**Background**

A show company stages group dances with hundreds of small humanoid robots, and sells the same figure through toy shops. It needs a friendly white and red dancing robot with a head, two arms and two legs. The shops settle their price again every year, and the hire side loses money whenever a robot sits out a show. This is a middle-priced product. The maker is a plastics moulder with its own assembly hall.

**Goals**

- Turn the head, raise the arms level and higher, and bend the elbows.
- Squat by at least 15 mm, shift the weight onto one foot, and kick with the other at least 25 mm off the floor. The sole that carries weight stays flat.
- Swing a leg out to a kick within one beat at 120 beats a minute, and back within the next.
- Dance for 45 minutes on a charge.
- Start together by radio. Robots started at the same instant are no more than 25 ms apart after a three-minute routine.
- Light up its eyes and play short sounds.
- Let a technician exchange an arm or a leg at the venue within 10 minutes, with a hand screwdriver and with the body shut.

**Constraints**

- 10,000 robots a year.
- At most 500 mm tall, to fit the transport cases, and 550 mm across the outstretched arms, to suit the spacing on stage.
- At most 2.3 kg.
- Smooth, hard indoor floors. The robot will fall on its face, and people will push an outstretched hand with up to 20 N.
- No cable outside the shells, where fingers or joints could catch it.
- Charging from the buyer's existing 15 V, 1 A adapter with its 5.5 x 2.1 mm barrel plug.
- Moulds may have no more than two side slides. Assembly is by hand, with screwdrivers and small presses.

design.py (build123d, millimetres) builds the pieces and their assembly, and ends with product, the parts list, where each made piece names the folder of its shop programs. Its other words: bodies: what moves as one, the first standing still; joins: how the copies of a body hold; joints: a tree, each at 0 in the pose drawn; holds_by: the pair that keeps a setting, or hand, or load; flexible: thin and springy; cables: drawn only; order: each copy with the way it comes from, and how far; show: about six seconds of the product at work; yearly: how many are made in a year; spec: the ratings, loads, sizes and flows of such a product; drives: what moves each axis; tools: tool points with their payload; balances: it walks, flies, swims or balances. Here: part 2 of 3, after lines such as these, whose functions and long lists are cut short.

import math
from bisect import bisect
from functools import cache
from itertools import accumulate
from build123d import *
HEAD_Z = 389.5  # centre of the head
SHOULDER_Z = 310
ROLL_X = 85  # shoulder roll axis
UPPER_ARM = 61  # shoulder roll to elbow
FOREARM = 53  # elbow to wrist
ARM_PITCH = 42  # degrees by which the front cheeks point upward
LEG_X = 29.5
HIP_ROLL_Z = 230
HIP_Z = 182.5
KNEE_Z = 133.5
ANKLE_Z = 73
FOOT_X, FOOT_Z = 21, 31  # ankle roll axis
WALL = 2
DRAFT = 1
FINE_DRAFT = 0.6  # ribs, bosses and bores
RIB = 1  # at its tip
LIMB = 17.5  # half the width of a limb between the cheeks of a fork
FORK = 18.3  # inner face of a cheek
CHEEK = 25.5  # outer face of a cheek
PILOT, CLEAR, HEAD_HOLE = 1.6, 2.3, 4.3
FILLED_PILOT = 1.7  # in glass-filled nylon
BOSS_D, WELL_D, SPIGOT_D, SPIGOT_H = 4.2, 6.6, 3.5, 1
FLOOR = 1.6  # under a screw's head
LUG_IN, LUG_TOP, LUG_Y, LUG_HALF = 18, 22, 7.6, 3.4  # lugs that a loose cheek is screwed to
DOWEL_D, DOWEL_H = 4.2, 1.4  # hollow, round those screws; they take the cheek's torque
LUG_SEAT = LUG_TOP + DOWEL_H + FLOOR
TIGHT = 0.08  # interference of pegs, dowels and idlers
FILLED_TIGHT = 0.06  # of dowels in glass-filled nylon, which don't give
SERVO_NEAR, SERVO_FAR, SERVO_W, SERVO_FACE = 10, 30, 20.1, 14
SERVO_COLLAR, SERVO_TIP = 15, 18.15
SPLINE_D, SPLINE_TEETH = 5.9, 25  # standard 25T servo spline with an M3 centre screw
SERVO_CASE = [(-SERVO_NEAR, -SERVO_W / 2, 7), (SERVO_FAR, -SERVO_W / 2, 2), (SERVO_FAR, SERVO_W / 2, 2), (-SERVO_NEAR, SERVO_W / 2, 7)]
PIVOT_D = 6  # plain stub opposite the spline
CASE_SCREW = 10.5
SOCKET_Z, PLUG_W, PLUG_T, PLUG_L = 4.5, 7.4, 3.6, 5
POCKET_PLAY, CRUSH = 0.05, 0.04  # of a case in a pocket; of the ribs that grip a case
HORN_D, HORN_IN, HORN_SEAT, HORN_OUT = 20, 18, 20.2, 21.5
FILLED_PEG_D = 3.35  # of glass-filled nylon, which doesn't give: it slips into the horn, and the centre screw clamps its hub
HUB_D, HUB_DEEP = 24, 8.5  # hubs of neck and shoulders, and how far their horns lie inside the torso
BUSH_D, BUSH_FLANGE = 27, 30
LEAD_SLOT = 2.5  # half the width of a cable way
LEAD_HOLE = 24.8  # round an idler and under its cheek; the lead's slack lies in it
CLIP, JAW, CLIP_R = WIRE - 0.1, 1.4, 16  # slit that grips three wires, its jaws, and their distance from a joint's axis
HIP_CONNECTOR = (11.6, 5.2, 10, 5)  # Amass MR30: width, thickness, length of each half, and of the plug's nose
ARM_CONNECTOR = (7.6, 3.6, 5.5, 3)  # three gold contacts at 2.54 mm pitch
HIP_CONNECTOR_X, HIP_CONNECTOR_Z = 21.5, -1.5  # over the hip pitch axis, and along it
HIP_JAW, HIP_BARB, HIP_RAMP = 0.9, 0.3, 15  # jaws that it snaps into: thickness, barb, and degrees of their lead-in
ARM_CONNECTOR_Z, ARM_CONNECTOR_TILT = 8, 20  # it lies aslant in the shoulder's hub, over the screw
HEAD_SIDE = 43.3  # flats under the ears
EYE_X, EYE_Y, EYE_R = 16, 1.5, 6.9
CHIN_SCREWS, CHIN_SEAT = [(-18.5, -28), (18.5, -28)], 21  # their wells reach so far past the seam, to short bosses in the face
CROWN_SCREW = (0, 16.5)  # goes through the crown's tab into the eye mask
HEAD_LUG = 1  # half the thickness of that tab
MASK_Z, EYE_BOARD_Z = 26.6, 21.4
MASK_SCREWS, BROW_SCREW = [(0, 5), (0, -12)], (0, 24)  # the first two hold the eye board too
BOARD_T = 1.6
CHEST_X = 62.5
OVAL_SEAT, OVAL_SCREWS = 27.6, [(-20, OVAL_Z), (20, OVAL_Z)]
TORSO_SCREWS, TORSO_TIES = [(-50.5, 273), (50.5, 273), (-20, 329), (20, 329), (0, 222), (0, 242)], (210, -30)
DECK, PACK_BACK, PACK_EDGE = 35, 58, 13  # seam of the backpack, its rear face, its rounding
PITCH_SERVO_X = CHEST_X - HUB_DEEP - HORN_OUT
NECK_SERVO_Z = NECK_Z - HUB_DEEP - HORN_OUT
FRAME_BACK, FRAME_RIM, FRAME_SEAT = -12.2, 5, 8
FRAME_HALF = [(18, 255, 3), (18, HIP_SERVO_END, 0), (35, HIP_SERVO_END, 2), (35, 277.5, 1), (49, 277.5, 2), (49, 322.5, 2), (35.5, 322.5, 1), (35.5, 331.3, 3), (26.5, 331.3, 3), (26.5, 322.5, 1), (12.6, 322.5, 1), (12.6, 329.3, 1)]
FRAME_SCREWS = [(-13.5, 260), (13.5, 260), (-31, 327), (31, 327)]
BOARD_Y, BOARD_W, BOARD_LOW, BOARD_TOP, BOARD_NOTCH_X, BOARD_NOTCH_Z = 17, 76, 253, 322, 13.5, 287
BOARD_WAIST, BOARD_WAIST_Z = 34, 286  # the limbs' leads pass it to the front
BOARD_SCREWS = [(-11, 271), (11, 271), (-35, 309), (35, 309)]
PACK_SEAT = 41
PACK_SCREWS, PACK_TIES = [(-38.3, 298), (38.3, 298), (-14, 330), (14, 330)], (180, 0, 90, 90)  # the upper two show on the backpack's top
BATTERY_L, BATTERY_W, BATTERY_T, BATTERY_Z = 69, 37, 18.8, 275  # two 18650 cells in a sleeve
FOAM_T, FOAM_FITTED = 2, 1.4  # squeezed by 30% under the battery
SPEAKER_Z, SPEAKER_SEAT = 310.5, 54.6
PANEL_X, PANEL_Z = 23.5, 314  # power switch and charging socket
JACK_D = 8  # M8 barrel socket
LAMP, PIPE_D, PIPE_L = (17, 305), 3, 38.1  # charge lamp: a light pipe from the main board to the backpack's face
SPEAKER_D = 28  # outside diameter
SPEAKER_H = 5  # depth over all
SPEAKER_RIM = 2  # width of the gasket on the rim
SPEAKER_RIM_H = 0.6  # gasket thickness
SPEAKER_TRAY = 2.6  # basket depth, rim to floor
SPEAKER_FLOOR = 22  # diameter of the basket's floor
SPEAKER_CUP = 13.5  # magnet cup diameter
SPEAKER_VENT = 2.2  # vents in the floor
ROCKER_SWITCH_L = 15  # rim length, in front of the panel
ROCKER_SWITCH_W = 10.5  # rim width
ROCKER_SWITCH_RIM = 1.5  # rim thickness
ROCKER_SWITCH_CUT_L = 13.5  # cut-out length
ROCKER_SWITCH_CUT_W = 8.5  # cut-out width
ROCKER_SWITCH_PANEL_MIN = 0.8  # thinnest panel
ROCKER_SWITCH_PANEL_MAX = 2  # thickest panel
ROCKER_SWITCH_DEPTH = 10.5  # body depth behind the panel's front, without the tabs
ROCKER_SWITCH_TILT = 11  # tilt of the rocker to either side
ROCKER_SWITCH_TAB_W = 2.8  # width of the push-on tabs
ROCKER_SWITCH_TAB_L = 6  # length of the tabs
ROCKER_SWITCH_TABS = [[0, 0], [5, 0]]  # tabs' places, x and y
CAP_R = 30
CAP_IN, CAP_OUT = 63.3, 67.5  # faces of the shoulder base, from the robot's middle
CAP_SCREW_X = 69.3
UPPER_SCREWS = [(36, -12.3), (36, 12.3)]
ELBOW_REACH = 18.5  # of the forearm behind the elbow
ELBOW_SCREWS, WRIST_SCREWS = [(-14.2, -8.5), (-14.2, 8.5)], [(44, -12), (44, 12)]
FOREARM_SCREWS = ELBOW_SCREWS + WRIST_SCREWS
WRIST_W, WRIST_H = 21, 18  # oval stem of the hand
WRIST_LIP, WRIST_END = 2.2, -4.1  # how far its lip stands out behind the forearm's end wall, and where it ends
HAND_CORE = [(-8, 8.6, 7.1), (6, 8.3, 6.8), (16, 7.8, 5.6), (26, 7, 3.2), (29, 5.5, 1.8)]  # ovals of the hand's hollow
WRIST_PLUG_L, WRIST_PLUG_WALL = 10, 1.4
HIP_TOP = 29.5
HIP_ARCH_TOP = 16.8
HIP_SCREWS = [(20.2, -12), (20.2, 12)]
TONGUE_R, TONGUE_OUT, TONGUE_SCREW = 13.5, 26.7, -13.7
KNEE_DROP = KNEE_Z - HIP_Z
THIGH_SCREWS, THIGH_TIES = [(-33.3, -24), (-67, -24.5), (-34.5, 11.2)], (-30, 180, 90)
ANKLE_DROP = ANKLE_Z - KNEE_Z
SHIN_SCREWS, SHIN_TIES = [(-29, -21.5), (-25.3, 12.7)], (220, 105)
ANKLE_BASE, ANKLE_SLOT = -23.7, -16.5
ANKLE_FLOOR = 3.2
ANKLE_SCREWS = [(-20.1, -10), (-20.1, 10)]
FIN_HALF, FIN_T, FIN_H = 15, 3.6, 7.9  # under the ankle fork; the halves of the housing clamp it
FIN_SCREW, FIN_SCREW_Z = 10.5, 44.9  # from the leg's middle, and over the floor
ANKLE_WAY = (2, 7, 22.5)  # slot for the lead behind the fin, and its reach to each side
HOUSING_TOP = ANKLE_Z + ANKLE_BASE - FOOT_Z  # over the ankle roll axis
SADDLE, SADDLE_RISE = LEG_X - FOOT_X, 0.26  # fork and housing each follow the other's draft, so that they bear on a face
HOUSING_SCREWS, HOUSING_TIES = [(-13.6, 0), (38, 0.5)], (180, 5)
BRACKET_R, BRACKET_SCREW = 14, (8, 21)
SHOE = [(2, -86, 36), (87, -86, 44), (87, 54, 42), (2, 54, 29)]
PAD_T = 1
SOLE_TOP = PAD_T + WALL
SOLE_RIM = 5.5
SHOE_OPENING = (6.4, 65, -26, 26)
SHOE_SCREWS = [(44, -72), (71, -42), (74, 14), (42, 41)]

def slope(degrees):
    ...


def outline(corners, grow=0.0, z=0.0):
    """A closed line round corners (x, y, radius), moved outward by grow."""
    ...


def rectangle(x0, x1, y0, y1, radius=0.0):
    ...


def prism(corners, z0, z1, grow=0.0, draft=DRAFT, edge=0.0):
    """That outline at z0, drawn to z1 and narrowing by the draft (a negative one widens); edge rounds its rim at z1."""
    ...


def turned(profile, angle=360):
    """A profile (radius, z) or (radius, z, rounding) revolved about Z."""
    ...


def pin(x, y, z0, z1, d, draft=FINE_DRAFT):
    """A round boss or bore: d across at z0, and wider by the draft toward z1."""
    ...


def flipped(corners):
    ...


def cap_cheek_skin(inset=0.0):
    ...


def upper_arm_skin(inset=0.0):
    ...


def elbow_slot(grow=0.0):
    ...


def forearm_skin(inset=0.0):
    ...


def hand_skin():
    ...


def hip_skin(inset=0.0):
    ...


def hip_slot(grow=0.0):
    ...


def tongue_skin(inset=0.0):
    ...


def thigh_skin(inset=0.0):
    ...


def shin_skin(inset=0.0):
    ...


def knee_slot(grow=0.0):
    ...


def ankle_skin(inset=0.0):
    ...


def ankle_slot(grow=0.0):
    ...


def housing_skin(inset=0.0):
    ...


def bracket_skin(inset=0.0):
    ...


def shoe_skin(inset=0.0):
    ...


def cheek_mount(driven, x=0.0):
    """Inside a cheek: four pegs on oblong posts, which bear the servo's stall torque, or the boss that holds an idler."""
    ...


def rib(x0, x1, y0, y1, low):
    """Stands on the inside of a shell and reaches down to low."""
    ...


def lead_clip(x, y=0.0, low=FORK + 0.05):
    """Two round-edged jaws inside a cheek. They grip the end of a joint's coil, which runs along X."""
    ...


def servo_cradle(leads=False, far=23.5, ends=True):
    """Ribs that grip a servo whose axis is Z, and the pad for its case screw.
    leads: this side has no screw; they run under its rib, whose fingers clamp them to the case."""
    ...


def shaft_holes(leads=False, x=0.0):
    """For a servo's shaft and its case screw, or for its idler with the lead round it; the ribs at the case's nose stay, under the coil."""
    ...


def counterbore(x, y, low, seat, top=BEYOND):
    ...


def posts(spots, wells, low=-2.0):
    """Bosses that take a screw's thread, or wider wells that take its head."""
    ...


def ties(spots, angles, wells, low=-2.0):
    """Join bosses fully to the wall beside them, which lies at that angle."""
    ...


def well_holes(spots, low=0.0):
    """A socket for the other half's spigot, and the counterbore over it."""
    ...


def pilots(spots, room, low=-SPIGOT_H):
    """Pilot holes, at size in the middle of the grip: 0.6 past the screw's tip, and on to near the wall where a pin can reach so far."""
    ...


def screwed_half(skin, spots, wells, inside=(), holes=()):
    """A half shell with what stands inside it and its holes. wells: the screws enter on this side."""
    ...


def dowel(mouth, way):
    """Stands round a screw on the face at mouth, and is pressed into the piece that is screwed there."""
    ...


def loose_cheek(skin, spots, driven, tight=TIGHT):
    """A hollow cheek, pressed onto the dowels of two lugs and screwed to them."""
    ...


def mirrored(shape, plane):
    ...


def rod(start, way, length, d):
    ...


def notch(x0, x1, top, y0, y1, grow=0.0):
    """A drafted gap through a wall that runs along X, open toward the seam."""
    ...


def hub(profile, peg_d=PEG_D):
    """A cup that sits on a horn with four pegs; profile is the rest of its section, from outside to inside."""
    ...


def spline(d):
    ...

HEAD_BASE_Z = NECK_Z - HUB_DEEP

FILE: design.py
SHOULDER_POCKETS = [rectangle(s * (PITCH_SERVO_X - SERVO_FACE), s * (PITCH_SERVO_X + SERVO_FACE), SHOULDER_Z - SERVO_FAR, SHOULDER_Z + SERVO_NEAR) for s in (1, -1)]
NECK_POCKET = rectangle(-SERVO_W / 2, SERVO_W / 2, NECK_SERVO_Z - SERVO_FACE, NECK_SERVO_Z + SERVO_FACE)


def frame_wells():
    return [Pos(0, 0, FRAME_SEAT) * hole.mirror(Plane.XY) for hole in well_holes(FRAME_SCREWS)]


def make_torso_frame():
    top, cup = FRAME_BACK + WALL, POCKET_PLAY + 1.9
    with BuildPart() as frame:
        add(prism(FRAME_HALF + flipped(FRAME_HALF)[::-1], FRAME_BACK, top))
        add([prism(pocket, top - 0.5, FRAME_RIM, cup, FINE_DRAFT) for pocket in (*SHOULDER_POCKETS, NECK_POCKET)])
        add(prism(NECK_POCKET, FRAME_BACK + 0.5, -SERVO_FAR - 1.7, cup, FINE_DRAFT))
        add([pin(x, y, FRAME_SEAT, top - 0.5, WELL_D + 0.2) for x, y in FRAME_SCREWS])
        add([pin(x, y, -BOARD_Y, FRAME_BACK + 0.5, BOSS_D + 0.4) for x, y in BOARD_SCREWS])
        add([prism(pocket, -SERVO_W / 2 - 0.03, 10, POCKET_PLAY, -FINE_DRAFT) for pocket in SHOULDER_POCKETS], mode=Mode.SUBTRACT)
        add(prism(NECK_POCKET, -SERVO_FAR - 0.03, 10, POCKET_PLAY, -FINE_DRAFT), mode=Mode.SUBTRACT)
        gaps = [rectangle(s * 16, s * 53, SHOULDER_Z - 6, SHOULDER_Z + 6) for s in (1, -1)] + [rectangle(-6, 6, NECK_SERVO_Z - 20, NECK_SERVO_Z + 20)]  # for the shafts
        gaps += [rectangle(s * (PITCH_SERVO_X - 9.5), s * (PITCH_SERVO_X + 9.5), SHOULDER_Z - 35, SHOULDER_Z - 25) for s in (1, -1)]  # for the plugs
        add([prism(gap, -6, 10, draft=-DRAFT) for gap in gaps], mode=Mode.SUBTRACT)
        add(prism(rectangle(-10, 10, BOARD_NOTCH_Z + 1, NECK_SERVO_Z - 18, 2), FRAME_BACK - 1, top + 1, draft=0), mode=Mode.SUBTRACT)  # for the lead of the eyes
        add(prism(rectangle(-3.5, 3.5, NECK_SERVO_Z - 9.5, NECK_SERVO_Z + 0.5, 1), -SERVO_FAR - 3, -SERVO_FAR + 1, draft=0), mode=Mode.SUBTRACT)  # for the neck's plug
        add([*frame_wells(), *[pin(x, y, -BOARD_Y - 1, top - 1, PILOT, 0) for x, y in BOARD_SCREWS]], mode=Mode.SUBTRACT)
    return frame.part


BOARD_HALF = [(BOARD_WAIST, BOARD_LOW, 4), (BOARD_WAIST, BOARD_WAIST_Z, 1), (BOARD_W / 2, BOARD_WAIST_Z, 2), (BOARD_W / 2, BOARD_TOP, 3), (BOARD_NOTCH_X, BOARD_TOP, 1), (BOARD_NOTCH_X, BOARD_NOTCH_Z, 1)]
BOARD_EDGE = BOARD_HALF + flipped(BOARD_HALF)[::-1]


def make_main_board():
    with BuildPart() as board:
        with BuildSketch():
            add(Face(outline(BOARD_EDGE)))
            with Locations(*BOARD_SCREWS):
                Circle(1.1, mode=Mode.SUBTRACT)
        extrude(amount=BOARD_T)
    return board.part


BATTERY_PAD = rectangle(2.5 - BATTERY_L / 2, BATTERY_L / 2 - 2.5, 2.5 - BATTERY_W / 2, BATTERY_W / 2 - 2.5, 3)


def make_battery_pad():
    with BuildPart() as pad:
        with BuildSketch():
            add(Face(outline(BATTERY_PAD)))
        extrude(amount=FOAM_T)
    return pad.part


# ---- Arm
BASE_X = CHEST_X - HUB_DEEP
BASE_LOW, BASE_TOP, BASE_SCREW = CAP_IN - BASE_X, CAP_OUT - BASE_X, CAP_SCREW_X - BASE_X
CAP_SCREWS = [(CAP_SCREW_X - ROLL_X, y) for y in (-LUG_Y, LUG_Y)]


BASE_WALL, BASE_RIB, BASE_RIBS, BASE_FOOT = 2.4, 1.8, (-12.2, -7.6, 7.6, 12.2), 15.5  # deck; ribs from the hub to the lugs; half length of the lugs' foot
BASE_GROOVE, BASE_JAW = BASE_TOP - 2.6, BASE_SCREW + 0.5  # floor of the lead's groove, and underside of its clip
ARM_CONNECTOR_PLACE = Pos(0, 0, ARM_CONNECTOR_Z) * Rot(ARM_CONNECTOR_TILT - 90, 0, 0)


def base_plate(inset=0.0):
    low = BASE_LOW - bool(inset)
    disc = turned([(0, low), (CAP_R - inset, low), (CAP_R - 0.5 - inset, BASE_TOP - inset, 0.8), (0, BASE_TOP - inset)])
    return disc & prism(rectangle(-40, 40, -FORK + 0.05, FORK - 0.05), BASE_LOW - 2, BASE_TOP + 1, -inset, FINE_DRAFT)


def base_lug_wall(side):
    """Both lugs of one cheek as one wall, with sloping ends and a rounded root."""
    top, reach = BASE_SCREW + LUG_HALF, LUG_Y + LUG_HALF
    face = [(-BASE_FOOT, BASE_LOW, 0), (BASE_FOOT, BASE_LOW, 0), (BASE_FOOT - 0.2, BASE_TOP, 0), (reach, top, 1.5), (-reach, top, 1.5), (0.2 - BASE_FOOT, BASE_TOP, 0)]
    across = [(LUG_IN - 1.9, BASE_LOW, 0), (LUG_TOP + 0.02, BASE_LOW, 0), (LUG_TOP - 0.02, top, 0), (LUG_IN, top, 0), (LUG_IN - 0.1, BASE_TOP, 1.2), (LUG_IN - 1.9, BASE_TOP, 0)]
    wall = Solid.extrude(Face(Plane.XZ * outline(face)), (0, side * 30, 0))
    return wall & Solid.extrude(Face(Plane.YZ * outline([(side * y, z, r) for y, z, r in across], z=-30)), (60, 0, 0))


def base_lead_way(grow=0.0):
    """A groove in the deck, which runs on under the clip between the rear lugs."""
    return prism(rectangle(-LEAD_SLOT, LEAD_SLOT, 8, LUG_TOP + 1), BASE_GROOVE - grow, BASE_JAW + grow, grow, -DRAFT)


def make_shoulder_base():
    r, thrust, (wide, thick, *_) = HUB_D / 2, HUB_DEEP + 1.15, ARM_CONNECTOR
    ribs = [prism(rectangle(x - BASE_RIB / 2, x + BASE_RIB / 2, -20, 20), BASE_LOW, BASE_TOP, draft=-DRAFT) for x in BASE_RIBS]
    ribs += [prism(rectangle(-LUG_Y, LUG_Y, -20, 20), BASE_LOW, BASE_TOP, draft=-DRAFT)]  # a floor under the groove, and its like at the front
    with BuildPart() as base:
        add(base_plate())
        add(base_plate(BASE_WALL).cut(*ribs), mode=Mode.SUBTRACT)
        add([base_lug_wall(side) for side in (1, -1)])
        add(pin(0, 0, BASE_LOW - 1, BASE_TOP + 1, HUB_D - 1), mode=Mode.SUBTRACT)
        add(pin(0, 0, BASE_LOW - 1, thrust, BUSH_FLANGE + 1), mode=Mode.SUBTRACT)
        add(hub([(r, thrust), (r + 2, thrust), (r + 2.05, BASE_TOP), (r - WALL + 0.15, BASE_TOP, 0.5)], FILLED_PEG_D))
        add([dowel((x, s * LUG_TOP, BASE_SCREW), (0, s, 0)) for x in (-LUG_Y, LUG_Y) for s in (1, -1)])
        add([rod((x, s * (LUG_IN - 0.5), BASE_SCREW), (0, s, 0), 7, FILLED_PILOT) for x in (-LUG_Y, LUG_Y) for s in (1, -1)], mode=Mode.SUBTRACT)
        add([base_lead_way(), prism(rectangle(-CLIP / 2, CLIP / 2, 14, 25), BASE_JAW - 1, BASE_JAW + 5, draft=-DRAFT)], mode=Mode.SUBTRACT)
        add(prism(rectangle(-LUG_Y + LUG_HALF, LUG_Y - LUG_HALF, 14, 25), BASE_JAW + JAW, BASE_JAW + 5, draft=-20), mode=Mode.SUBTRACT)
        add([prism(rectangle(s * (wide / 2 - CRUSH - 0.05), s * (wide / 2 + JAW), -5, 5, 0.4), WALL - 0.5, ARM_CONNECTOR_Z + thick, draft=FINE_DRAFT) for s in (1, -1)])  # the connector is pressed in between these jaws
        seat = prism(rectangle(-wide / 2, wide / 2, 4, 4 + JAW), WALL - 0.5, ARM_CONNECTOR_Z + thick, draft=FINE_DRAFT)
        add(seat - ARM_CONNECTOR_PLACE * Solid.make_box(20, 20, 20, Plane((-10, thick / 2 - 20, -10))))
    return base.part


def make_front_shoulder_cheek():
    return loose_cheek(cap_cheek_skin, CAP_SCREWS, True, FILLED_TIGHT)


def make_rear_shoulder_cheek():
    return loose_cheek(cap_cheek_skin, CAP_SCREWS, False, FILLED_TIGHT)


def upper_arm_half(wells):
    x = UPPER_ARM - ELBOW_REACH - 1.7
    bulkhead = [rib(x - 1.2, x, s * LEAD_SLOT, s * 25, -2) for s in (1, -1)]
    past = 2.4 if wells else 0.6
    corners = [rib(u - past, x - 0.5, v - math.copysign(past, v), 2 * v, -2) for u, v in UPPER_SCREWS]  # join the bosses to wall and bulkhead
    clip = [] if wells else lead_clip(UPPER_ARM - CLIP_R)
    return screwed_half(upper_arm_skin, UPPER_SCREWS, wells, [*servo_cradle(not wells), *cheek_mount(wells, UPPER_ARM), *bulkhead, *corners, *clip], [*shaft_holes(not wells), elbow_slot()])


def make_upper_arm_front():
    return upper_arm_half(True)


def make_upper_arm_rear():
    return upper_arm_half(False)


def wrist(x0, x1, grow=0.0):
    """The hand's oval stem, from x0 to x1."""
    return Solid.extrude(Face(Wire([Edge.make_ellipse(WRIST_W / 2 + grow, WRIST_H / 2 + grow, Plane.YZ.offset(x0))])), (x1 - x0, 0, 0))


def forearm_notches(grow=0.0):
    """For the two ends of the elbow servo's shaft, either of which may have the lead round it, and for the hand."""
    return [*[rod((0, s * (LIMB - 6), 0), (0, s, 0), 7.5, LEAD_HOLE + 2 * grow) for s in (1, -1)], wrist(FOREARM - 3, FOREARM + 1, 0.05 + grow)]


def forearm_half(wells):
    case = prism(rectangle(-SERVO_NEAR, SERVO_FAR, -SERVO_FACE, SERVO_FACE), SERVO_W / 2, -3, -CRUSH, -FINE_DRAFT)
    ribs = [rib(x - RIB / 2, x + RIB / 2, s * 8, s * 25, 2) - case for x in (16, 26) for s in (1, -1)]  # the lead runs between them and the middle one
    ribs += [rib(-20, SERVO_FAR + 4, -RIB / 2, RIB / 2, 3) - case]
    ribs += [rib(16 - RIB / 2, 16 + RIB / 2, -9, 9, SERVO_W / 2 + CLIP)]  # clamps the lead to the case
    return screwed_half(forearm_skin, FOREARM_SCREWS, wells, ribs + ties(WRIST_SCREWS, (-90, 90), wells), forearm_notches())


def make_forearm_palm_side():
    return forearm_half(True)


def make_forearm_back():
    return forearm_half(False)


def hand_core():
    """The hollow of the hand, open at the wrist."""
    return Solid.make_loft([Wire([Edge.make_ellipse(wide, high, Plane.YZ.offset(x))]) for x, wide, high in HAND_CORE], ruled=True)


@cache
def make_left_hand():
    with BuildPart() as hand:
        add(hand_skin())
        add([wrist(-3, 1), wrist(WRIST_END, -WALL - 0.25, WRIST_LIP)])
        add(hand_core(), mode=Mode.SUBTRACT)
    return hand.part


def make_right_hand():
    return mirrored(make_left_hand(), Plane.XZ)


def wrist_plug_skin(inset=0.0):
    """At its flange it stretches the hand's stem by 0.1 all round."""
    _, wide, high = HAND_CORE[0]
    rims = [(-WRIST_PLUG_WALL - bool(inset), inset), (WRIST_PLUG_L - inset, inset + 0.3)]
    return Solid.make_loft([Wire([Edge.make_ellipse(wide + 0.05 - less, high + 0.05 - less, Plane.XY.offset(z))]) for z, less in rims], ruled=True)


def make_wrist_plug():
    """Fills the hand's stem, so that the lip can't fold in; its flange backs the lip, and the wrist's screw bosses back the flange."""
    with BuildPart() as plug:
        add(wrist_plug_skin())
        chamfer(plug.edges().group_by(Axis.Z)[-1], 0.6)
        with BuildSketch():
            Ellipse(WRIST_W / 2 + WRIST_LIP, WRIST_H / 2 + WRIST_LIP)
        extrude(amount=-WRIST_PLUG_WALL)
        add(wrist_plug_skin(WRIST_PLUG_WALL), mode=Mode.SUBTRACT)
    return plug.part


# ---- Leg
TONGUE_SCREWS = [(x, TONGUE_SCREW) for x in (-LUG_Y, LUG_Y)]
HIP_LUG_X = HIP_ROLL_Z - HIP_Z + TONGUE_SCREW


def hip_opening():
    """Where the pelvis dips between the tongues."""
    return prism(rectangle(HIP_TOP - 3, 50, -FORK, FORK), -2, 30, draft=-FINE_DRAFT)


def hip_lead_ways(grow=0.0):
    return [prism(rectangle(HIP_TOP - 5.5, HIP_LUG_X + 5, s * (FORK - 1), s * (LUG_TOP + 0.4)), -2, LUG_Y - LUG_HALF - 0.6 + grow) for s in (1, -1)]


def hip_connector_jaws():
    """Stand on the web of the left half; the leg's socket snaps in between them, and their barbs close over its round corners."""
    wide, thick, *_ = HIP_CONNECTOR
    y, top = wide / 2 + 0.15, HIP_CONNECTOR_X + thick / 2 - 0.5
    root, crest, flare = HIP_ARCH_TOP + 1.5, top + 0.3, 0.1
    tip = crest + (HIP_BARB + flare) / slope(HIP_RAMP)
    jaw = [(root, y), (top, y), (top, y - HIP_BARB), (crest, y - HIP_BARB), (tip, y + flare), (tip, y + HIP_JAW), (root, y + HIP_JAW)]
    return [prism([(u, s * v, 0) for u, v in jaw], -2, 45, draft=-FINE_DRAFT) for s in (1, -1)]


def hip_half(wells):
    """Two screws across the seam hold the fork shut. The web's clip keeps the lead off the thigh; the rear lugs' jaws grip the one from the pelvis."""
    web = [rib(HIP_ARCH_TOP + 0.8, HIP_ARCH_TOP + 2, s * (LEAD_SLOT + 1), s * 30, -2) for s in (1, -1)]
    roots = [rib(HIP_TOP - 4.5, HIP_TOP, s * (FORK + 0.2), s * 30, -2) for s in (1, -1)]  # tie the lugs to the wall
    clip = [rib(HIP_ARCH_TOP + 0.8, HIP_ARCH_TOP + 2, s * (CLIP / 2 + 0.03), s * (LEAD_SLOT + 2), 14.5) for s in (1, -1)] + hip_connector_jaws() if wells else []
    with BuildPart() as half:
        add(screwed_half(hip_skin, HIP_SCREWS, wells, [*cheek_mount(not wells), *web, *roots, *clip], [hip_slot(), hip_opening()]))
        add([prism(rectangle(HIP_TOP - 2.5, HIP_LUG_X + LUG_HALF + 0.3, s * (LUG_IN - 0.07), s * (LUG_TOP + 0.07)), 0.5, LUG_Y + LUG_HALF, draft=FINE_DRAFT) for s in (1, -1)])
        add([dowel((HIP_LUG_X, s * LUG_TOP, LUG_Y), (0, s, 0)) for s in (1, -1)])
        add([*hip_lead_ways(), *[rod((HIP_LUG_X, s * (LUG_IN - 0.5), LUG_Y), (0, s, 0), 7, PILOT) for s in (1, -1)]], mode=Mode.SUBTRACT)
        jaw = HIP_ROLL_Z - HIP_Z - CLIP_R
        add(prism(rectangle(jaw - JAW / 2, jaw + JAW / 2, LUG_IN + 0.1, LUG_TOP - 0.1, 0.4), CLIP / 2, LUG_Y - LUG_HALF, draft=-FINE_DRAFT))
    return half.part


def make_hip_link_right_half():
    return hip_half(False)


def make_hip_link_left_half():
    return mirrored(hip_half(True), Plane.XY)


def make_front_hip_tongue():
    return loose_cheek(tongue_skin, TONGUE_SCREWS, True)


def make_rear_hip_tongue():
    return loose_cheek(tongue_skin, TONGUE_SCREWS, False)


THIGH_SERVOS = [Rot(0, 0, 180), Pos(KNEE_DROP, 0) * Rot(0, 0, -90)]


def thigh_half(wells):
    inside = [*[p * f for p in THIGH_SERVOS for f in servo_cradle(not wells)], *ties(THIGH_SCREWS, THIGH_TIES, wells)]
    return screwed_half(thigh_skin, THIGH_SCREWS, wells, inside, [p * h for p in THIGH_SERVOS for h in shaft_holes(not wells)])


def make_thigh_right_half():
    return thigh_half(True)


def make_thigh_left_half():
    return mirrored(thigh_half(False), Plane.XY)


def shin_half(wells):
    servo, clip = Pos(ANKLE_DROP, 0), [] if wells else lead_clip(-CLIP_R)
    return screwed_half(shin_skin, SHIN_SCREWS, wells, [*[servo * f for f in servo_cradle(not wells)], *cheek_mount(wells), *clip, *ties(SHIN_SCREWS, SHIN_TIES, wells)], [*[servo * h for h in shaft_holes(not wells)], knee_slot()])


def make_shin_right_half():
    return shin_half(True)


def make_shin_left_half():
    return mirrored(shin_half(False), Plane.XY)


FIN_HOLE = (FIN_SCREW_Z - ANKLE_Z, FIN_SCREW)
FIN_SCREWS = [(SADDLE + u, FIN_SCREW_Z - FOOT_Z) for u in (-FIN_SCREW, FIN_SCREW)]


def ankle_lead_way(grow=0.0):
    y0, y1, reach = ANKLE_WAY
    return prism(rectangle(ANKLE_BASE - 1, ANKLE_BASE + ANKLE_FLOOR + 1, y0, y1), -2, reach + grow, grow, FINE_DRAFT)


def ankle_fork_half(wells):
    x, z = FIN_HOLE
    with BuildPart() as half:
        add(screwed_half(ankle_skin, ANKLE_SCREWS, wells, cheek_mount(wells) + (ties(ANKLE_SCREWS, (-90, 90), wells) if wells else lead_clip(-CLIP_R, SOCKET_Z)), [ankle_slot(), ankle_lead_way()]))
        add(prism(rectangle(ANKLE_BASE - FIN_H, ANKLE_BASE + 1, -FIN_T / 2, FIN_T / 2, 0.6), 0, FIN_HALF, FIN_SCREW * slope(FINE_DRAFT), FINE_DRAFT))
        add(rod((x, -FIN_T, z), (0, 1, 0), 2 * FIN_T, DOWEL_D - TIGHT), mode=Mode.SUBTRACT)
    return half.part


def make_ankle_fork_right_half():
    return ankle_fork_half(True)


def make_ankle_fork_left_half():
    return mirrored(ankle_fork_half(False), Plane.XY)


def housing_window(rear, grow=0.0):
    """For the fin of the ankle fork and, at the rear, for the lead."""
    low, top, (_, deep, reach) = HOUSING_TOP - WALL - 1, HOUSING_TOP + 1, ANKLE_WAY
    fin = notch(SADDLE - FIN_HALF - 0.3, SADDLE + FIN_HALF + 0.3, FIN_T / 2 + 0.3, low, top, grow)
    return [fin, notch(SADDLE + FIN_HALF, SADDLE + reach, deep, low, top, grow)] if rear else [fin]

@cache
def housing_half(front):
    """Two screws from the front close it; two from the rear clamp the fin between bosses, whose dowels are pressed into it."""
    cheek = FIN_T / 2
    inside = [*servo_cradle(far=21.5), *ties(HOUSING_SCREWS, HOUSING_TIES, front), *posts(FIN_SCREWS, True, cheek), *ties(FIN_SCREWS, (90, 90), True, cheek + 0.4)]
    with BuildPart() as half:
        add(screwed_half(housing_skin, HOUSING_SCREWS, front, inside, [*shaft_holes(), *housing_window(not front)]))
        add([dowel((x, y, cheek), (0, 0, -1)) for x, y in FIN_SCREWS])
        add(pilots(FIN_SCREWS, housing_skin(WALL), cheek - DOWEL_H) if front else [counterbore(x, y, 0, cheek + FLOOR) for x, y in FIN_SCREWS], mode=Mode.SUBTRACT)
    return half.part


def make_left_ankle_front():
    return housing_half(True)


def make_left_ankle_rear():
    return mirrored(housing_half(False), Plane.XY)


def make_right_ankle_front():
    return mirrored(housing_half(True), Plane.YZ)


def make_right_ankle_rear():
    return mirrored(make_left_ankle_rear(), Plane.YZ)


BRACKET_FOOT = SOLE_TOP + FLOOR - FOOT_Z


def foot_bracket(driven):
    x, z = BRACKET_SCREW
    with BuildPart() as bracket:
        add(bracket_skin())
        add(bracket_skin(WALL).cut(*cheek_mount(driven), *[prism(rectangle(u - 2, u + 2, BRACKET_FOOT - 1, BRACKET_FOOT + 9.5, 1), FORK - 2, 30, draft=-FINE_DRAFT) for u in (-x, x)]), mode=Mode.SUBTRACT)
        add([rod((u, BRACKET_FOOT - 1, z), (0, 1, 0), 9, PILOT) for u in (-x, x)], mode=Mode.SUBTRACT)
    return bracket.part


def make_front_foot_bracket():
    return foot_bracket(True)


def make_rear_foot_bracket():
    return foot_bracket(False)


def shoe_opening():
    return prism(rectangle(*SHOE_OPENING, 1), SOLE_TOP + 3.5, 60, draft=-FINE_DRAFT)


@cache
def make_left_shoe():
    seat = SOLE_TOP + FLOOR
    with BuildPart() as shoe:
        add(shoe_skin())
        add(shoe_skin(WALL).cut(*posts(SHOE_SCREWS, False, seat)), mode=Mode.SUBTRACT)
        add([shoe_opening(), *pilots(SHOE_SCREWS, shoe_skin(WALL), seat)], mode=Mode.SUBTRACT)
    return shoe.part


def make_right_shoe():
    return mirrored(make_left_shoe(), Plane.YZ)


BRACKET_SCREWS = [(FOOT_X + u * BRACKET_SCREW[0], v * BRACKET_SCREW[1]) for v in (-1, 1) for u in (-1, 1)]
SOLE_SCREWS = BRACKET_SCREWS + SHOE_SCREWS


@cache
def make_left_sole():
    seat = SOLE_TOP + FLOOR
    with BuildPart() as sole:
        add(prism(SHOE, PAD_T, SOLE_RIM, -0.1, -DRAFT, 0.8))
        add(prism(SHOE, SOLE_TOP, SOLE_RIM + 1, -WALL + 0.15, -DRAFT), mode=Mode.SUBTRACT)
        add([pin(x, y, seat, SOLE_TOP - 0.5, 7) for x, y in SHOE_SCREWS])
        add([prism(rectangle(FOOT_X - BRACKET_R, FOOT_X + BRACKET_R, s * 17.5, s * CHEEK, 1), SOLE_TOP - 0.5, seat) for s in (1, -1)])
        add([prism(rectangle(12, 76, y - 0.6, y + 0.6), SOLE_TOP - 0.5, SOLE_TOP + 3) for y in (-58, -32, 31)])
        add([Pos(0, 0, SOLE_TOP) * counterbore(x, y, -FLOOR - 1, 0, 4).mirror(Plane.XY) for x, y in SOLE_SCREWS], mode=Mode.SUBTRACT)
    return sole.part


def make_right_sole():
    return mirrored(make_left_sole(), Plane.YZ)


PAD_INSET, PAD_HOLE = 1, 4.5
PAD = [(x + u * PAD_INSET, y + v * PAD_INSET, r - PAD_INSET) for (x, y, r), u, v in zip(SHOE, (1, -1, -1, 1), (1, 1, -1, -1))]


def make_left_sole_pad():
    """Its adhesive is on top."""
    with BuildPart() as pad:
        with BuildSketch():
            add(Face(outline(PAD)))
            with Locations(*SOLE_SCREWS):
                Circle(PAD_HOLE / 2, mode=Mode.SUBTRACT)
        extrude(amount=PAD_T)
    return pad.part


def make_right_sole_pad():
    return mirrored(make_left_sole_pad(), Plane.YZ)


# ---- Bought parts
def make_servo_case():
    with BuildPart() as case:
        with BuildSketch(Plane.XY.offset(-SERVO_FACE)):
            add(Face(outline(SERVO_CASE)))
        extrude(amount=2 * SERVO_FACE)
        chamfer(case.edges().filter_by(Plane.XY), 1.3)
        Cylinder(5.5, 2 * SERVO_COLLAR)  # seats of the two ball bearings
        add(turned([(0, -SERVO_TIP), (PIVOT_D / 2 - 0.4, -SERVO_TIP), (PIVOT_D / 2, 0.4 - SERVO_TIP), (PIVOT_D / 2, 0), (0, 0)]))
        add(pin(0, 0, 6, SERVO_TIP, SPLINE_D + 0.08, 0), mode=Mode.SUBTRACT)
        add([pin(CASE_SCREW, 0, s * (SERVO_FACE - 5), s * SERVO_TIP, PILOT, 0) for s in (1, -1)], mode=Mode.SUBTRACT)
        with Locations((SERVO_FAR, 0, -SOCKET_Z), (SERVO_FAR, 0, SOCKET_Z)):  # two keyed bus sockets
            Box(2 * PLUG_L, PLUG_T, PLUG_W, mode=Mode.SUBTRACT)
            with Locations((0, PLUG_T / 2, 0)):
                Box(2 * PLUG_L, 1, 1.6, mode=Mode.SUBTRACT)
    return case.part


def make_servo_output():
    with BuildPart() as output:
        add(pin(0, 0, 6.1, SERVO_COLLAR + 0.1, SPLINE_D, 0))
        with BuildSketch(Plane.XY.offset(SERVO_COLLAR)):
            Polygon(*spline(SPLINE_D - 0.01), align=None)
        extrude(amount=SERVO_TIP - SERVO_COLLAR)
        add(turned([(SPLINE_D / 2 - 0.5, SERVO_TIP + 0.1), (SPLINE_D / 2 + 0.1, SERVO_TIP - 0.5), (SPLINE_D / 2 + 0.1, SERVO_TIP + 0.1)]), mode=Mode.SUBTRACT)
        with Locations((0, 0, SERVO_TIP)):
            Hole(1.5, 6)
    return output.part


def make_plug():
    with BuildPart() as plug:
        Box(PLUG_L + 0.5, PLUG_T, PLUG_W + 0.04, align=(Align.MIN, Align.CENTER, Align.CENTER))
        chamfer(plug.faces().sort_by(Axis.X)[0].edges(), 0.4)
        with Locations((PLUG_L / 2 + 0.5, PLUG_T / 2, 0)):
            Box(PLUG_L, 0.9, 1.5)
    return plug.part


def connector_section(wide, thick):
    """Keyed by two round corners."""
    return Face(outline([(-wide / 2, -thick / 2, 0.3), (wide / 2, -thick / 2, 0.3), (wide / 2, thick / 2, thick / 3), (-wide / 2, thick / 2, thick / 3)]))


def make_line_socket(wide, thick, length, nose):
    """One half of a connector in a lead; the two meet at z = 0."""
    with BuildPart() as socket:
        extrude(connector_section(wide, thick), amount=length, dir=(0, 0, -1))
        extrude(connector_section(wide - 1.2, thick - 1.2), amount=nose + 0.2, dir=(0, 0, -1), mode=Mode.SUBTRACT)
    return socket.part


def make_line_plug(wide, thick, length, nose):
    with BuildPart() as plug:
        extrude(connector_section(wide, thick), amount=length, dir=(0, 0, 1))
        extrude(connector_section(wide - 1.17, thick - 1.17), amount=nose, dir=(0, 0, -1))
        chamfer(plug.faces().sort_by(Axis.Z)[0].edges(), 0.25)
    return plug.part


def make_light_pipe():
    r = PIPE_D / 2
    with BuildPart() as pipe:
        add(turned([(0, -PIPE_L), (r, -PIPE_L), (r, 0), (r + 0.5, 0), (r + 0.5, 0.8, 0.6), (0, 0.8)]))
    return pipe.part


def pan_screw(d, length, head, high, point):
    r = d / 2
    with BuildPart() as screw:
        add(turned([(0, -length), (point[0], -length), (r, point[1] - length), (r, 0), (head / 2, 0), (head / 2, high, 0.5 * high), (0, high)]))
        with Locations((0, 0, high), Location((0, 0, high), (0, 0, 90))):
            Box(d, d / 4, high, mode=Mode.SUBTRACT)
    return screw.part


def make_tapping_screw(length):
    return pan_screw(2, length, 3.8, 1.66, (0.2, 1.6))


def make_centre_screw(length):  # ISO 7045 M3
    return pan_screw(3, length, 5.6, 2.4, (1.15, 0.36))


def make_battery():
    with BuildPart() as battery:
        with BuildSketch(Plane.YZ):
            with Locations((0, BATTERY_T / 2)):
                SlotOverall(BATTERY_W, BATTERY_T)
        extrude(amount=BATTERY_L / 2, both=True)
        fillet(battery.faces().filter_by(Axis.X).edges(), 2.5)
    return battery.part


def make_speaker_basket():
    a, b, g = SPEAKER_D / 2 - SPEAKER_RIM - 0.8, SPEAKER_FLOOR / 2, -SPEAKER_RIM_H
    with BuildPart() as basket:
        with BuildSketch(Plane.XZ):  # 0.5 mm sheet, pressed to a tray with a flat rim
            with BuildLine():
                Polyline((0, -SPEAKER_TRAY), (b, -SPEAKER_TRAY), (a, g), (SPEAKER_D / 2, g), (SPEAKER_D / 2, g - 0.5), (a + 0.5, g - 0.5), (b + 0.4, -SPEAKER_TRAY - 0.5), (0, -SPEAKER_TRAY - 0.5), close=True)
            make_face()
        revolve(axis=Axis.Z)
        with PolarLocations((SPEAKER_CUP + SPEAKER_FLOOR) / 4, 6):
            Cylinder(SPEAKER_VENT / 2, 100, mode=Mode.SUBTRACT)
        with Locations((0, 0, -SPEAKER_H)):
            Cylinder(SPEAKER_CUP / 2, SPEAKER_H - SPEAKER_TRAY, align=(Align.CENTER, Align.CENTER, Align.MIN))  # the magnet in its cup
        fillet(basket.edges().group_by(Axis.Z)[0], 0.5)
    return basket.part


def make_speaker_cone():
    a, g, c = SPEAKER_D / 2 - SPEAKER_RIM, -SPEAKER_RIM_H, SPEAKER_CUP * 0.36
    roll, low = 0.07 * SPEAKER_D, -SPEAKER_TRAY + 0.6
    with BuildPart() as cone:
        with BuildSketch(Plane.XZ):  # rim, roll, cone and dome: one curve drawn twice, 0.25 mm apart
            with BuildLine():
                for up in (0, 0.25):
                    Line((a - 0.02, g + up), (a - 0.8, g + up))
                    ThreePointArc((a - 0.8, g + up), (a - 0.8 - roll / 2, g + up + 0.1 * roll), (a - 0.8 - roll, g + up))
                    Line((a - 0.8 - roll, g + up), (c, low + up))
                    ThreePointArc((c, low + up), (c / 2, low + up + 0.19 * c), (0, low + up + 0.25 * c))
                Line((a - 0.02, g), (a - 0.02, g + 0.25))
                Line((0, low + 0.25 * c), (0, low + 0.25 * c + 0.25))
            make_face()
        revolve(axis=Axis.Z)
    return cone.part


def make_speaker_gasket():
    with BuildPart() as gasket:
        Cylinder(SPEAKER_D / 2, SPEAKER_RIM_H, align=(Align.CENTER, Align.CENTER, Align.MAX))
        Cylinder(SPEAKER_D / 2 - SPEAKER_RIM, SPEAKER_RIM_H, align=(Align.CENTER, Align.CENTER, Align.MAX), mode=Mode.SUBTRACT)
    return gasket.part


def make_speaker_terminals():
    wide = (SPEAKER_FLOOR - SPEAKER_CUP) / 2 - 0.6
    with BuildPart() as terminals:
        with Locations((0, -(SPEAKER_FLOOR + SPEAKER_CUP) / 4, -SPEAKER_TRAY - 0.5)):
            Box(SPEAKER_CUP * 0.38, wide, 0.6, align=(Align.CENTER, Align.CENTER, Align.MAX))
        with Locations((-SPEAKER_CUP * 0.1, -(SPEAKER_FLOOR + SPEAKER_CUP) / 4, -SPEAKER_TRAY - 1.1), (SPEAKER_CUP * 0.1, -(SPEAKER_FLOOR + SPEAKER_CUP) / 4, -SPEAKER_TRAY - 1.1)):
            Cylinder(min(wide, SPEAKER_CUP * 0.2) * 0.4, 0.2, align=(Align.CENTER, Align.CENTER, Align.MAX))  # solder
    return terminals.part


def make_rocker_switch_housing():
    with BuildPart() as housing:
        with Locations((0, 0, ROCKER_SWITCH_RIM / 2)):
            Box(ROCKER_SWITCH_L, ROCKER_SWITCH_W, ROCKER_SWITCH_RIM)
        fillet(housing.edges().filter_by(Axis.Z), 1)
        chamfer(housing.faces().sort_by(Axis.Z)[-1].edges(), 0.5)
        with Locations((0, 0, -ROCKER_SWITCH_DEPTH / 2)):
            Box(ROCKER_SWITCH_CUT_L - 0.3, ROCKER_SWITCH_CUT_W - 0.3, ROCKER_SWITCH_DEPTH)
        with BuildSketch(Plane.XZ):  # snap wedges at both ends; their slopes take every panel thickness
            end = ROCKER_SWITCH_CUT_L / 2 - 0.2
            Polygon((end, -ROCKER_SWITCH_PANEL_MIN), (end + 0.75, -ROCKER_SWITCH_PANEL_MAX - 0.4), (end, -ROCKER_SWITCH_DEPTH * 0.65), align=None)
            mirror(about=Plane.YZ)
        extrude(amount=ROCKER_SWITCH_CUT_W * 0.22, both=True)
        with Locations((0, 0, -2.5 - ROCKER_SWITCH_L / 10)):  # well for the rocker
            Box(ROCKER_SWITCH_CUT_L - 2.3, ROCKER_SWITCH_CUT_W - 1.7, ROCKER_SWITCH_L, align=(Align.CENTER, Align.CENTER, Align.MIN), mode=Mode.SUBTRACT)
        with Locations(Location((0, 0, ROCKER_SWITCH_RIM / 2), (90, 0, 0))):
            Cylinder(0.65, ROCKER_SWITCH_CUT_W - 0.8, mode=Mode.SUBTRACT)  # the rocker's pivots snap in here
        with Locations(*[(x, y, -ROCKER_SWITCH_DEPTH - ROCKER_SWITCH_TAB_L / 2) for x, y in ROCKER_SWITCH_TABS]):
            Box(0.8, ROCKER_SWITCH_TAB_W, ROCKER_SWITCH_TAB_L)
        with Locations(*[Location((x, y, -ROCKER_SWITCH_DEPTH - ROCKER_SWITCH_TAB_L * 0.6), (0, 90, 0)) for x, y in ROCKER_SWITCH_TABS]):
            Cylinder(ROCKER_SWITCH_TAB_W / 7, 2, mode=Mode.SUBTRACT)
    return housing.part


def make_rocker_switch_rocker():
    r, slope = ROCKER_SWITCH_CUT_L / 2 - 1.3, math.tan(math.radians(ROCKER_SWITCH_TILT))
    top = ROCKER_SWITCH_RIM / 2 + 0.3  # height of the V's bottom above the pivot
    with BuildPart() as level:
        with BuildSketch(Plane.XZ):
            Circle(r)
            Polygon((0, top), (r, top + r * slope), (r, -2), (-r, -2), (-r, top + r * slope), align=None, mode=Mode.INTERSECT)
        extrude(amount=ROCKER_SWITCH_CUT_W / 2 - 1, both=True)
        with Locations(Location((0, 0, 0), (90, 0, 0))):
            Cylinder(0.6, ROCKER_SWITCH_CUT_W - 0.9)
        with BuildSketch(Plane(Location((0.55 * r, 0, top + 0.55 * r * slope), (0, -ROCKER_SWITCH_TILT, 0)))):
            Rectangle(r * 0.4, 0.6)  # I: on
        extrude(amount=-0.2, mode=Mode.SUBTRACT)
        with BuildSketch(Plane(Location((-0.55 * r, 0, top + 0.55 * r * slope), (0, ROCKER_SWITCH_TILT, 0)))):
            Circle(r * 0.2)  # O: off
            Circle(r * 0.2 - 0.5, mode=Mode.SUBTRACT)
        extrude(amount=-0.2, mode=Mode.SUBTRACT)
    with BuildPart() as rocker:
        with Locations(Location((0, 0, ROCKER_SWITCH_RIM / 2), (0, -ROCKER_SWITCH_TILT, 0))):
            add(level.part)
    return rocker.part


def make_jack():
    with BuildPart() as jack:
        add(turned([(0, -13), (3.25, -13), (3.25, -8), (JACK_D / 2, -8), (JACK_D / 2, 0), (5, 0), (5, 2, 0.5), (2.85, 2), (2.85, -7), (1, -7), (1, 1), (0, 1)]))
    return jack.part


def make_jack_nut():  # ISO 4035 M8 x 1
    with BuildPart() as nut:
        with BuildSketch():
            RegularPolygon(6.5, 6, major_radius=False, rotation=30)
            Circle(JACK_D / 2, mode=Mode.SUBTRACT)
        extrude(amount=4)
    return nut.part


# ---- Places
FRONT = Plane((0, 0, 0), (1, 0, 0), (0, -1, 0)).location  # Z forward, Y up
BACK = Plane((0, 0, 0), (-1, 0, 0), (0, 1, 0)).location
HEAD = Pos(0, 0, HEAD_Z)
SAME, OVER, ROUND = Location(), Rot(180, 0, 0), Rot(0, 180, 0)
SPEAKER = BACK * Pos(0, SPEAKER_Z, SPEAKER_SEAT) * Rot(0, 0, 90)
SWITCH = BACK * Pos(-PANEL_X, PANEL_Z, PACK_BACK) * Rot(0, 0, 90)
SIDES = {1: "left", -1: "right"}


def arm(side, x=0.0):
    """X outward from the shoulder roll axis, Z along that axis to the front."""
    pitch = math.radians(ARM_PITCH)
    return Plane((side * (ROLL_X + x), 0, SHOULDER_Z), (side, 0, 0), (0, -math.cos(pitch), math.sin(pitch))).location


def shoulder(side):
    """On the horn of the pitch servo: Z outward, Y toward the rear cheek."""
    return arm(side, BASE_X - ROLL_X) * Plane((0, 0, 0), (0, -1, 0), (1, 0, 0)).location


def forearm(side, x=0.0):
    """X outward from the elbow, Z out of the back of the hand."""
    return arm(side, UPPER_ARM + x) * Rot(-90 * side, 0, 0)


def leg(side, z):
    """X up from a pitch axis, Y to the rear, Z along the axis to the robot's right."""
    return Plane((side * LEG_X, 0, z), (0, 0, 1), (-1, 0, 0)).location


def hip(side):
    return Pos(side * LEG_X, 0, HIP_ROLL_Z) * FRONT


def hip_connector(side):
    """Z along the connector, from the leg's socket to the plug on the pelvis's lead."""
    return leg(side, HIP_Z) * Pos(HIP_CONNECTOR_X, 0, HIP_CONNECTOR_Z) * Rot(0, 0, -90)


def foot(side):
    return Pos(side * FOOT_X, 0, FOOT_Z) * FRONT


def spot(place, x=0.0, y=0.0, z=0.0):
    return (place * Pos(x, y, z)).position


def way(place, x=0.0, y=0.0, z=1.0):
    return spot(place, x, y, z) - spot(place)


# ---- Axes: the servo's place, the link that the axis is on, the link that it moves, which of them holds the servo, its direction and range
AXES = {"neck": (Pos(0, 0, NECK_SERVO_Z) * Rot(0, 0, 90), "torso", "head", "torso", (0, 0, 1), (-60, 60))}
for s, n in SIDES.items():
    roll = way(arm(s), z=s)
    AXES |= {
        f"{n} shoulder pitch": (Plane((s * PITCH_SERVO_X, 0, SHOULDER_Z), (0, 0, -1), (s, 0, 0)).location, "torso", f"{n} shoulder", "torso", (-1, 0, 0), (-120 - ARM_PITCH, 120 - ARM_PITCH)),
        f"{n} shoulder roll": (arm(s), f"{n} shoulder", f"{n} upper arm", f"{n} upper arm", roll, (-90, 70)),
        f"{n} elbow": (arm(s, UPPER_ARM), f"{n} upper arm", f"{n} forearm", f"{n} forearm", roll, (-80, 80)),
        f"{n} hip roll": (hip(s) * Rot(0, 0, 90), "torso", f"{n} hip", "torso", (0, -s, 0), (-10, 50)),
        f"{n} hip pitch": (leg(s, HIP_Z) * THIGH_SERVOS[0], f"{n} hip", f"{n} thigh", f"{n} thigh", (-1, 0, 0), (-30, 90)),
        f"{n} knee": (leg(s, HIP_Z) * THIGH_SERVOS[1], f"{n} thigh", f"{n} shin", f"{n} thigh", (1, 0, 0), (0, 100)),
        f"{n} ankle pitch": (leg(s, ANKLE_Z), f"{n} shin", f"{n} ankle", f"{n} shin", (-1, 0, 0), (-50, 50)),
        f"{n} ankle roll": (foot(s) * Rot(0, 0, 90 - 90 * s), f"{n} ankle", f"{n} foot", f"{n} ankle", (0, -s, 0), (-30, 30)),
    }

# ---- Copies, in the order of assembly
COPIES, JOINS, SERVOS, HORNS = {}, [], {}, {}


def new(piece, link, place):
    name = f"{piece}-{sum(c.rpartition('-')[0] == piece for c in COPIES) + 1}"
    COPIES[name] = (link, place)
    return name


def newest(piece):
    return [c for c in COPIES if c.rpartition("-")[0] == piece][-1]


def step(names, direction, travel=80):
    return {"put": names, "from": list(Vector(direction)), "travel": travel}


def put(piece, link, place, z=1, travel=80):
    """A piece that comes in along its own Z."""
    return [step([new(piece, link, place)], way(place, z=z), travel)]


def screws(length, link, place, spots, seat):
    return [step([new(f"Screw {length}", link, place * Pos(x, y, seat)) for x, y in spots], way(place), 70)]


def group(name, steps, direction, travel=120):
    return [{"group": name, "steps": steps}, step(["@" + name], direction, travel)]


def horn_link(axis):
    _, on, moves, holder, *_ = AXES[axis]
    return moves if holder == on else on


def pressed(*pieces):
    """Notes a press fit between the newest copies of two pieces."""
    JOINS.append([*map(newest, pieces), "press"])


def servo(axis, direction, socket=-1, horn=None):
    """A servo with its plug in one of its two sockets; horn: the place of a horn that is fitted before the servo goes in."""
    place, _, _, holder, *_ = AXES[axis]
    SERVOS[axis] = [new("Servo case", holder, place), new("Servo output", horn_link(axis), horn or place)]
    steps = [{"put": SERVOS[axis]}, step([new("Bus plug", holder, place * Pos(SERVO_FAR - PLUG_L, 0, socket * SOCKET_Z))], way(place, 1, 0, 0), 15)]
    pressed("Bus plug", "Servo case")
    return group(f"{axis} servo", steps + (put_horn(axis, horn) if horn else []), direction)


def put_horn(axis, place):
    steps = put("Horn", horn_link(axis), place, travel=12)
    HORNS[axis] = newest("Horn")
    JOINS.append([HORNS[axis], SERVOS[axis][1], "press"])
    return steps


def case_screws(axis, faces=(SAME,)):
    place, _, _, holder, *_ = AXES[axis]
    return [s for face in faces for s in screws(6, holder, place * face, [(CASE_SCREW, 0)], SERVO_FACE + FLOOR)]


def horn(axis):
    place = AXES[axis][0]
    return put_horn(axis, place) + put("Horn screw", horn_link(axis), place * Pos(0, 0, HORN_SEAT), travel=12)


def on_horn(piece, axis, place):
    """A piece whose pegs are pressed into that axis's horn."""
    steps = put(piece, horn_link(axis), place)
    JOINS.append([newest(piece), HORNS[axis], "press"])
    return steps


def with_idler(piece, axis, place):
    """A piece into which the idler of that axis is pressed before it goes on."""
    link, idler = horn_link(axis), AXES[axis][0] * OVER
    steps = put(piece, link, place) + put("Idler", link, idler, -1, 12)
    pressed("Idler", piece)
    return group(f"{axis} idler", steps, way(idler))


def shell_screws(link, place, spots):
    return screws(8, link, place, spots, SPIGOT_H + FLOOR)


def closed(piece, link, place, spots):
    """The half with the screw wells, and its screws."""
    return put(piece, link, place) + shell_screws(link, place, spots)


def arm_steps(s, n):
    palm, roll, elbow = forearm(s) * OVER, f"{n} shoulder roll", f"{n} elbow"
    fore = put("Forearm back", f"{n} forearm", forearm(s)) + servo(elbow, way(palm))
    hand = put(f"{n.title()} hand", f"{n} forearm", forearm(s, FOREARM)) + put("Wrist plug", f"{n} forearm", forearm(s, FOREARM + WRIST_END) * Plane.YZ.location, -1, 20)
    pressed("Wrist plug", f"{n.title()} hand")
    fore += group(f"{n} hand with plug", hand, way(palm)) + closed("Forearm palm side", f"{n} forearm", palm, FOREARM_SCREWS) + horn(elbow)
    steps = with_idler("Upper arm rear", elbow, arm(s) * OVER) + servo(roll, way(arm(s))) + group(f"{n} forearm and hand", fore, way(arm(s)))
    return steps + on_horn("Upper arm front", elbow, arm(s)) + shell_screws(f"{n} upper arm", arm(s), UPPER_SCREWS) + case_screws(roll) + horn(roll)


def foot_steps(s, n):
    side, roll, ankle = n.title(), f"{n} ankle roll", f"{n} ankle"
    steps = put(f"{side} ankle rear", ankle, foot(s), -1) + servo(roll, way(FRONT)) + closed(f"{side} ankle front", ankle, foot(s), [(s * x, y) for x, y in HOUSING_SCREWS])
    JOINS.extend([newest(f"{side} ankle {half}"), newest(f"Ankle fork {fork} half"), "press"] for half in ("rear", "front") for fork in SIDES.values())
    steps += screws(12, ankle, foot(s) * ROUND, [(-s * x, y) for x, y in FIN_SCREWS], FIN_T / 2 + FLOOR) + case_screws(roll, (SAME, OVER)) + horn(roll)
    steps += on_horn("Front foot bracket", roll, foot(s)) + with_idler("Rear foot bracket", roll, foot(s) * ROUND)
    steps += put(f"{side} shoe", f"{n} foot", SAME, -1) + put(f"{side} sole", f"{n} foot", SAME, -1) + screws(8, f"{n} foot", OVER, [(s * x, -y) for x, y in SOLE_SCREWS], -SOLE_TOP)
    steps += put(f"{side} sole pad", f"{n} foot", SAME, -1)
    JOINS.append([newest(f"{side} sole pad"), newest(f"{side} sole"), "glue"])
    return steps


def leg_steps(s, n):
    """The leg lies on its left halves, and the loom is laid into each before the right half closes it."""
    right, pitch, knee, ankle = (-1, 0, 0), f"{n} hip pitch", f"{n} knee", f"{n} ankle pitch"
    steps = put("Thigh left half", f"{n} thigh", leg(s, HIP_Z), -1) + servo(pitch, right) + servo(knee, right) + closed("Thigh right half", f"{n} thigh", leg(s, HIP_Z), THIGH_SCREWS)
    steps += case_screws(pitch) + case_screws(knee) + horn(pitch) + horn(knee)
    steps += with_idler("Shin left half", knee, leg(s, KNEE_Z)) + servo(ankle, right) + on_horn("Shin right half", knee, leg(s, KNEE_Z)) + shell_screws(f"{n} shin", leg(s, KNEE_Z), SHIN_SCREWS)
    steps += case_screws(ankle) + horn(ankle)
    steps += with_idler("Ankle fork left half", ankle, leg(s, ANKLE_Z)) + on_horn("Ankle fork right half", ankle, leg(s, ANKLE_Z)) + shell_screws(f"{n} ankle", leg(s, ANKLE_Z), ANKLE_SCREWS)
    steps += foot_steps(s, n) + on_horn("Hip link right half", pitch, leg(s, HIP_Z)) + with_idler("Hip link left half", pitch, leg(s, HIP_Z))
    steps += shell_screws(f"{n} hip", leg(s, HIP_Z) * OVER, HIP_SCREWS) + [step([new("Hip socket", f"{n} hip", hip_connector(s))], (0, 0, 1), 20)]
    JOINS.append([newest("Hip socket"), newest("Hip link left half"), "snap"])
    return steps


def hub_steps(piece, axis, place, tight=True):
    """tight: the hub's pegs are pressed into the horn; if not, they slip in."""
    steps = put("Bush", "torso", place * Pos(0, 0, HUB_DEEP))
    steps += on_horn(piece, axis, place) if tight else put(piece, horn_link(axis), place)
    return steps + put("Hub screw", horn_link(axis), place * Pos(0, 0, WALL))


def torso_steps():
    """The hubs go in while the back is open: their leads are threaded through them first, and the slack is wound in sight."""
    rear = way(BACK)
    frame = put("Torso frame", "torso", FRONT) + servo("neck", way(FRONT), horn=AXES["neck"][0])
    for s, n in SIDES.items():
        frame += servo(f"{n} shoulder pitch", way(FRONT), 1, shoulder(s) * Pos(0, 0, -HORN_OUT))
    steps = put("Torso front", "torso", FRONT) + put("Chest oval", "torso", FRONT, -1) + screws(6, "torso", BACK, OVAL_SCREWS, FLOOR - OVAL_SEAT)
    for n in SIDES.values():
        steps += servo(f"{n} hip roll", rear) + case_screws(f"{n} hip roll")
    steps += group("frame with servos", frame, rear) + screws(8, "torso", BACK, FRAME_SCREWS, SPIGOT_H + FLOOR - FRAME_SEAT)
    steps += hub_steps("Head base", "neck", Pos(0, 0, HEAD_BASE_Z))
    for s, n in SIDES.items():
        steps += hub_steps("Shoulder base", f"{n} shoulder pitch", shoulder(s), tight=False)
    steps += put("Main board", "torso", BACK * Pos(0, 0, BOARD_Y)) + screws(6, "torso", BACK, BOARD_SCREWS, BOARD_Y + BOARD_T)
    return steps + closed("Torso back", "torso", BACK, TORSO_SCREWS) + horn("left hip roll") + horn("right hip roll")


def backpack_steps():
    socket = BACK * Pos(PANEL_X, PANEL_Z, PACK_BACK)
    pack = put("Backpack", "torso", BACK) + [step([new(f"Speaker {part}", "torso", SPEAKER) for part in ("basket", "cone", "gasket", "terminals")], way(FRONT))]
    pack += [step([new("Power switch", "torso", SWITCH), new("Power rocker", "rocker", SWITCH)], way(BACK))]
    pack += put("Charging socket", "torso", socket) + put("Socket nut", "torso", socket * Pos(0, 0, -WALL) * OVER) + put("Light pipe", "torso", BACK * Pos(*LAMP, PACK_BACK))
    steps = put("Battery pad", "torso", BACK * Pos(0, BATTERY_Z, DECK)) + put("Battery", "torso", BACK * Pos(0, BATTERY_Z, DECK + FOAM_FITTED))
    JOINS.extend([["Speaker gasket-1", "Backpack-1", "glue"], ["Light pipe-1", "Backpack-1", "glue"], ["Power switch-1", "Backpack-1", "snap"], ["Battery pad-1", "Torso back-1", "glue"]])
    return steps + group("backpack with speaker", pack, way(BACK)) + screws(8, "torso", BACK, PACK_SCREWS, PACK_SEAT + SPIGOT_H + FLOOR)


def head_steps():
    face = put("Face shell", "head", HEAD * FRONT)
    for x in (-EYE_X, EYE_X):
        face += put("Eye lens", "head", HEAD * FRONT * Pos(x, EYE_Y), -1)
    face += put("Eye mask", "head", HEAD * FRONT, -1) + put("Eye board", "head", HEAD * FRONT * Pos(0, 0, EYE_BOARD_Z), -1) + screws(10, "head", HEAD * BACK, MASK_SCREWS, -EYE_BOARD_Z)
    face += screws(8, "head", HEAD * BACK, [BROW_SCREW], FLOOR - MASK_Z)
    face += [step([new("Ear", "head", HEAD * Rot(0, 90 * s, 0) * Pos(0, 0, HEAD_SIDE)) for s in SIDES], way(BACK))]
    steps = group("face", face, way(FRONT)) + put("Rear head shell", "head", HEAD * BACK) + screws(8, "head", HEAD * BACK, CHIN_SCREWS, SPIGOT_H + FLOOR - CHIN_SEAT)
    return steps + put("Crown cap", "head", HEAD) + screws(10, "head", HEAD * BACK, [CROWN_SCREW], HEAD_LUG + FLOOR)


def cheek_steps(piece, axis, front, rear, spots, lugs):
    """The two loose cheeks that a limb hangs by; lugs: the copies that they are fixed to."""
    steps = on_horn(f"Front {piece}", axis, front) + screws(7, horn_link(axis), front, spots, LUG_SEAT)
    steps += with_idler(f"Rear {piece}", axis, rear) + screws(7, horn_link(axis), rear, spots, LUG_SEAT)
    JOINS.extend([newest(f"{face} {piece}"), lug, "press"] for face in ("Front", "Rear") for lug in lugs)
    return steps


def limb_steps(s, n):
    """Each limb is built and tried on the bench, with a loom of its own. Held by its place, it is plugged to the closed torso:
    a joint's coil gives 100 of lead until it is wound, which is done last, before the rear cheek goes on."""
    base = next(name for name, (link, _) in COPIES.items() if link == f"{n} shoulder" and name.startswith("Shoulder base"))
    plugged = leg_steps(s, n) + [{"put": [new("Hip plug", f"{n} hip", hip_connector(s))], "path": [list(way(hip_connector(s), z=HIP_CONNECTOR[3] + 0.3)), [0, 0, 25]]}]
    pressed("Hip plug", "Hip socket")
    steps = group(f"{n} leg", plugged, (0, 0, -1), 40)
    steps += cheek_steps("hip tongue", f"{n} hip roll", hip(s), hip(s) * ROUND, TONGUE_SCREWS, [newest(f"Hip link {half} half") for half in SIDES.values()])
    built, hung = group(f"{n} arm", arm_steps(s, n), (s, 0, 0), 40)
    pair = [one for half in ("socket", "plug") for one in put(f"Shoulder {half}", f"{n} shoulder", shoulder(s) * ARM_CONNECTOR_PLACE, travel=10)]
    pressed("Shoulder plug", "Shoulder socket")
    JOINS.extend([newest(f"Shoulder {half}"), base, "press"] for half in ("socket", "plug"))
    steps += [built, *group(f"{n} shoulder connector", pair, (s, 0, 0), 20), hung]
    return steps + cheek_steps("shoulder cheek", f"{n} shoulder roll", arm(s), arm(s) * OVER, CAP_SCREWS, [base])


ORDER = torso_steps() + limb_steps(1, "left") + limb_steps(-1, "right") + head_steps() + backpack_steps()


# ---- Leads
# The bus wire is high-flex: 256 copper strands of 0.05 in thin FEP, for constant flexing down to a radius of 4 diameters.
BUS, PAIR = ("black FEP", "red FEP", "white FEP"), ("black PVC", "red PVC")
BEND = 3.15  # radius of a bend, in diameters
PLUG_END = SERVO_FAR + 0.5
TURN, RISER = PLUG_END + 4.5, PLUG_END + 6  # corners behind a plug: for the flat of a lead, and for its edge
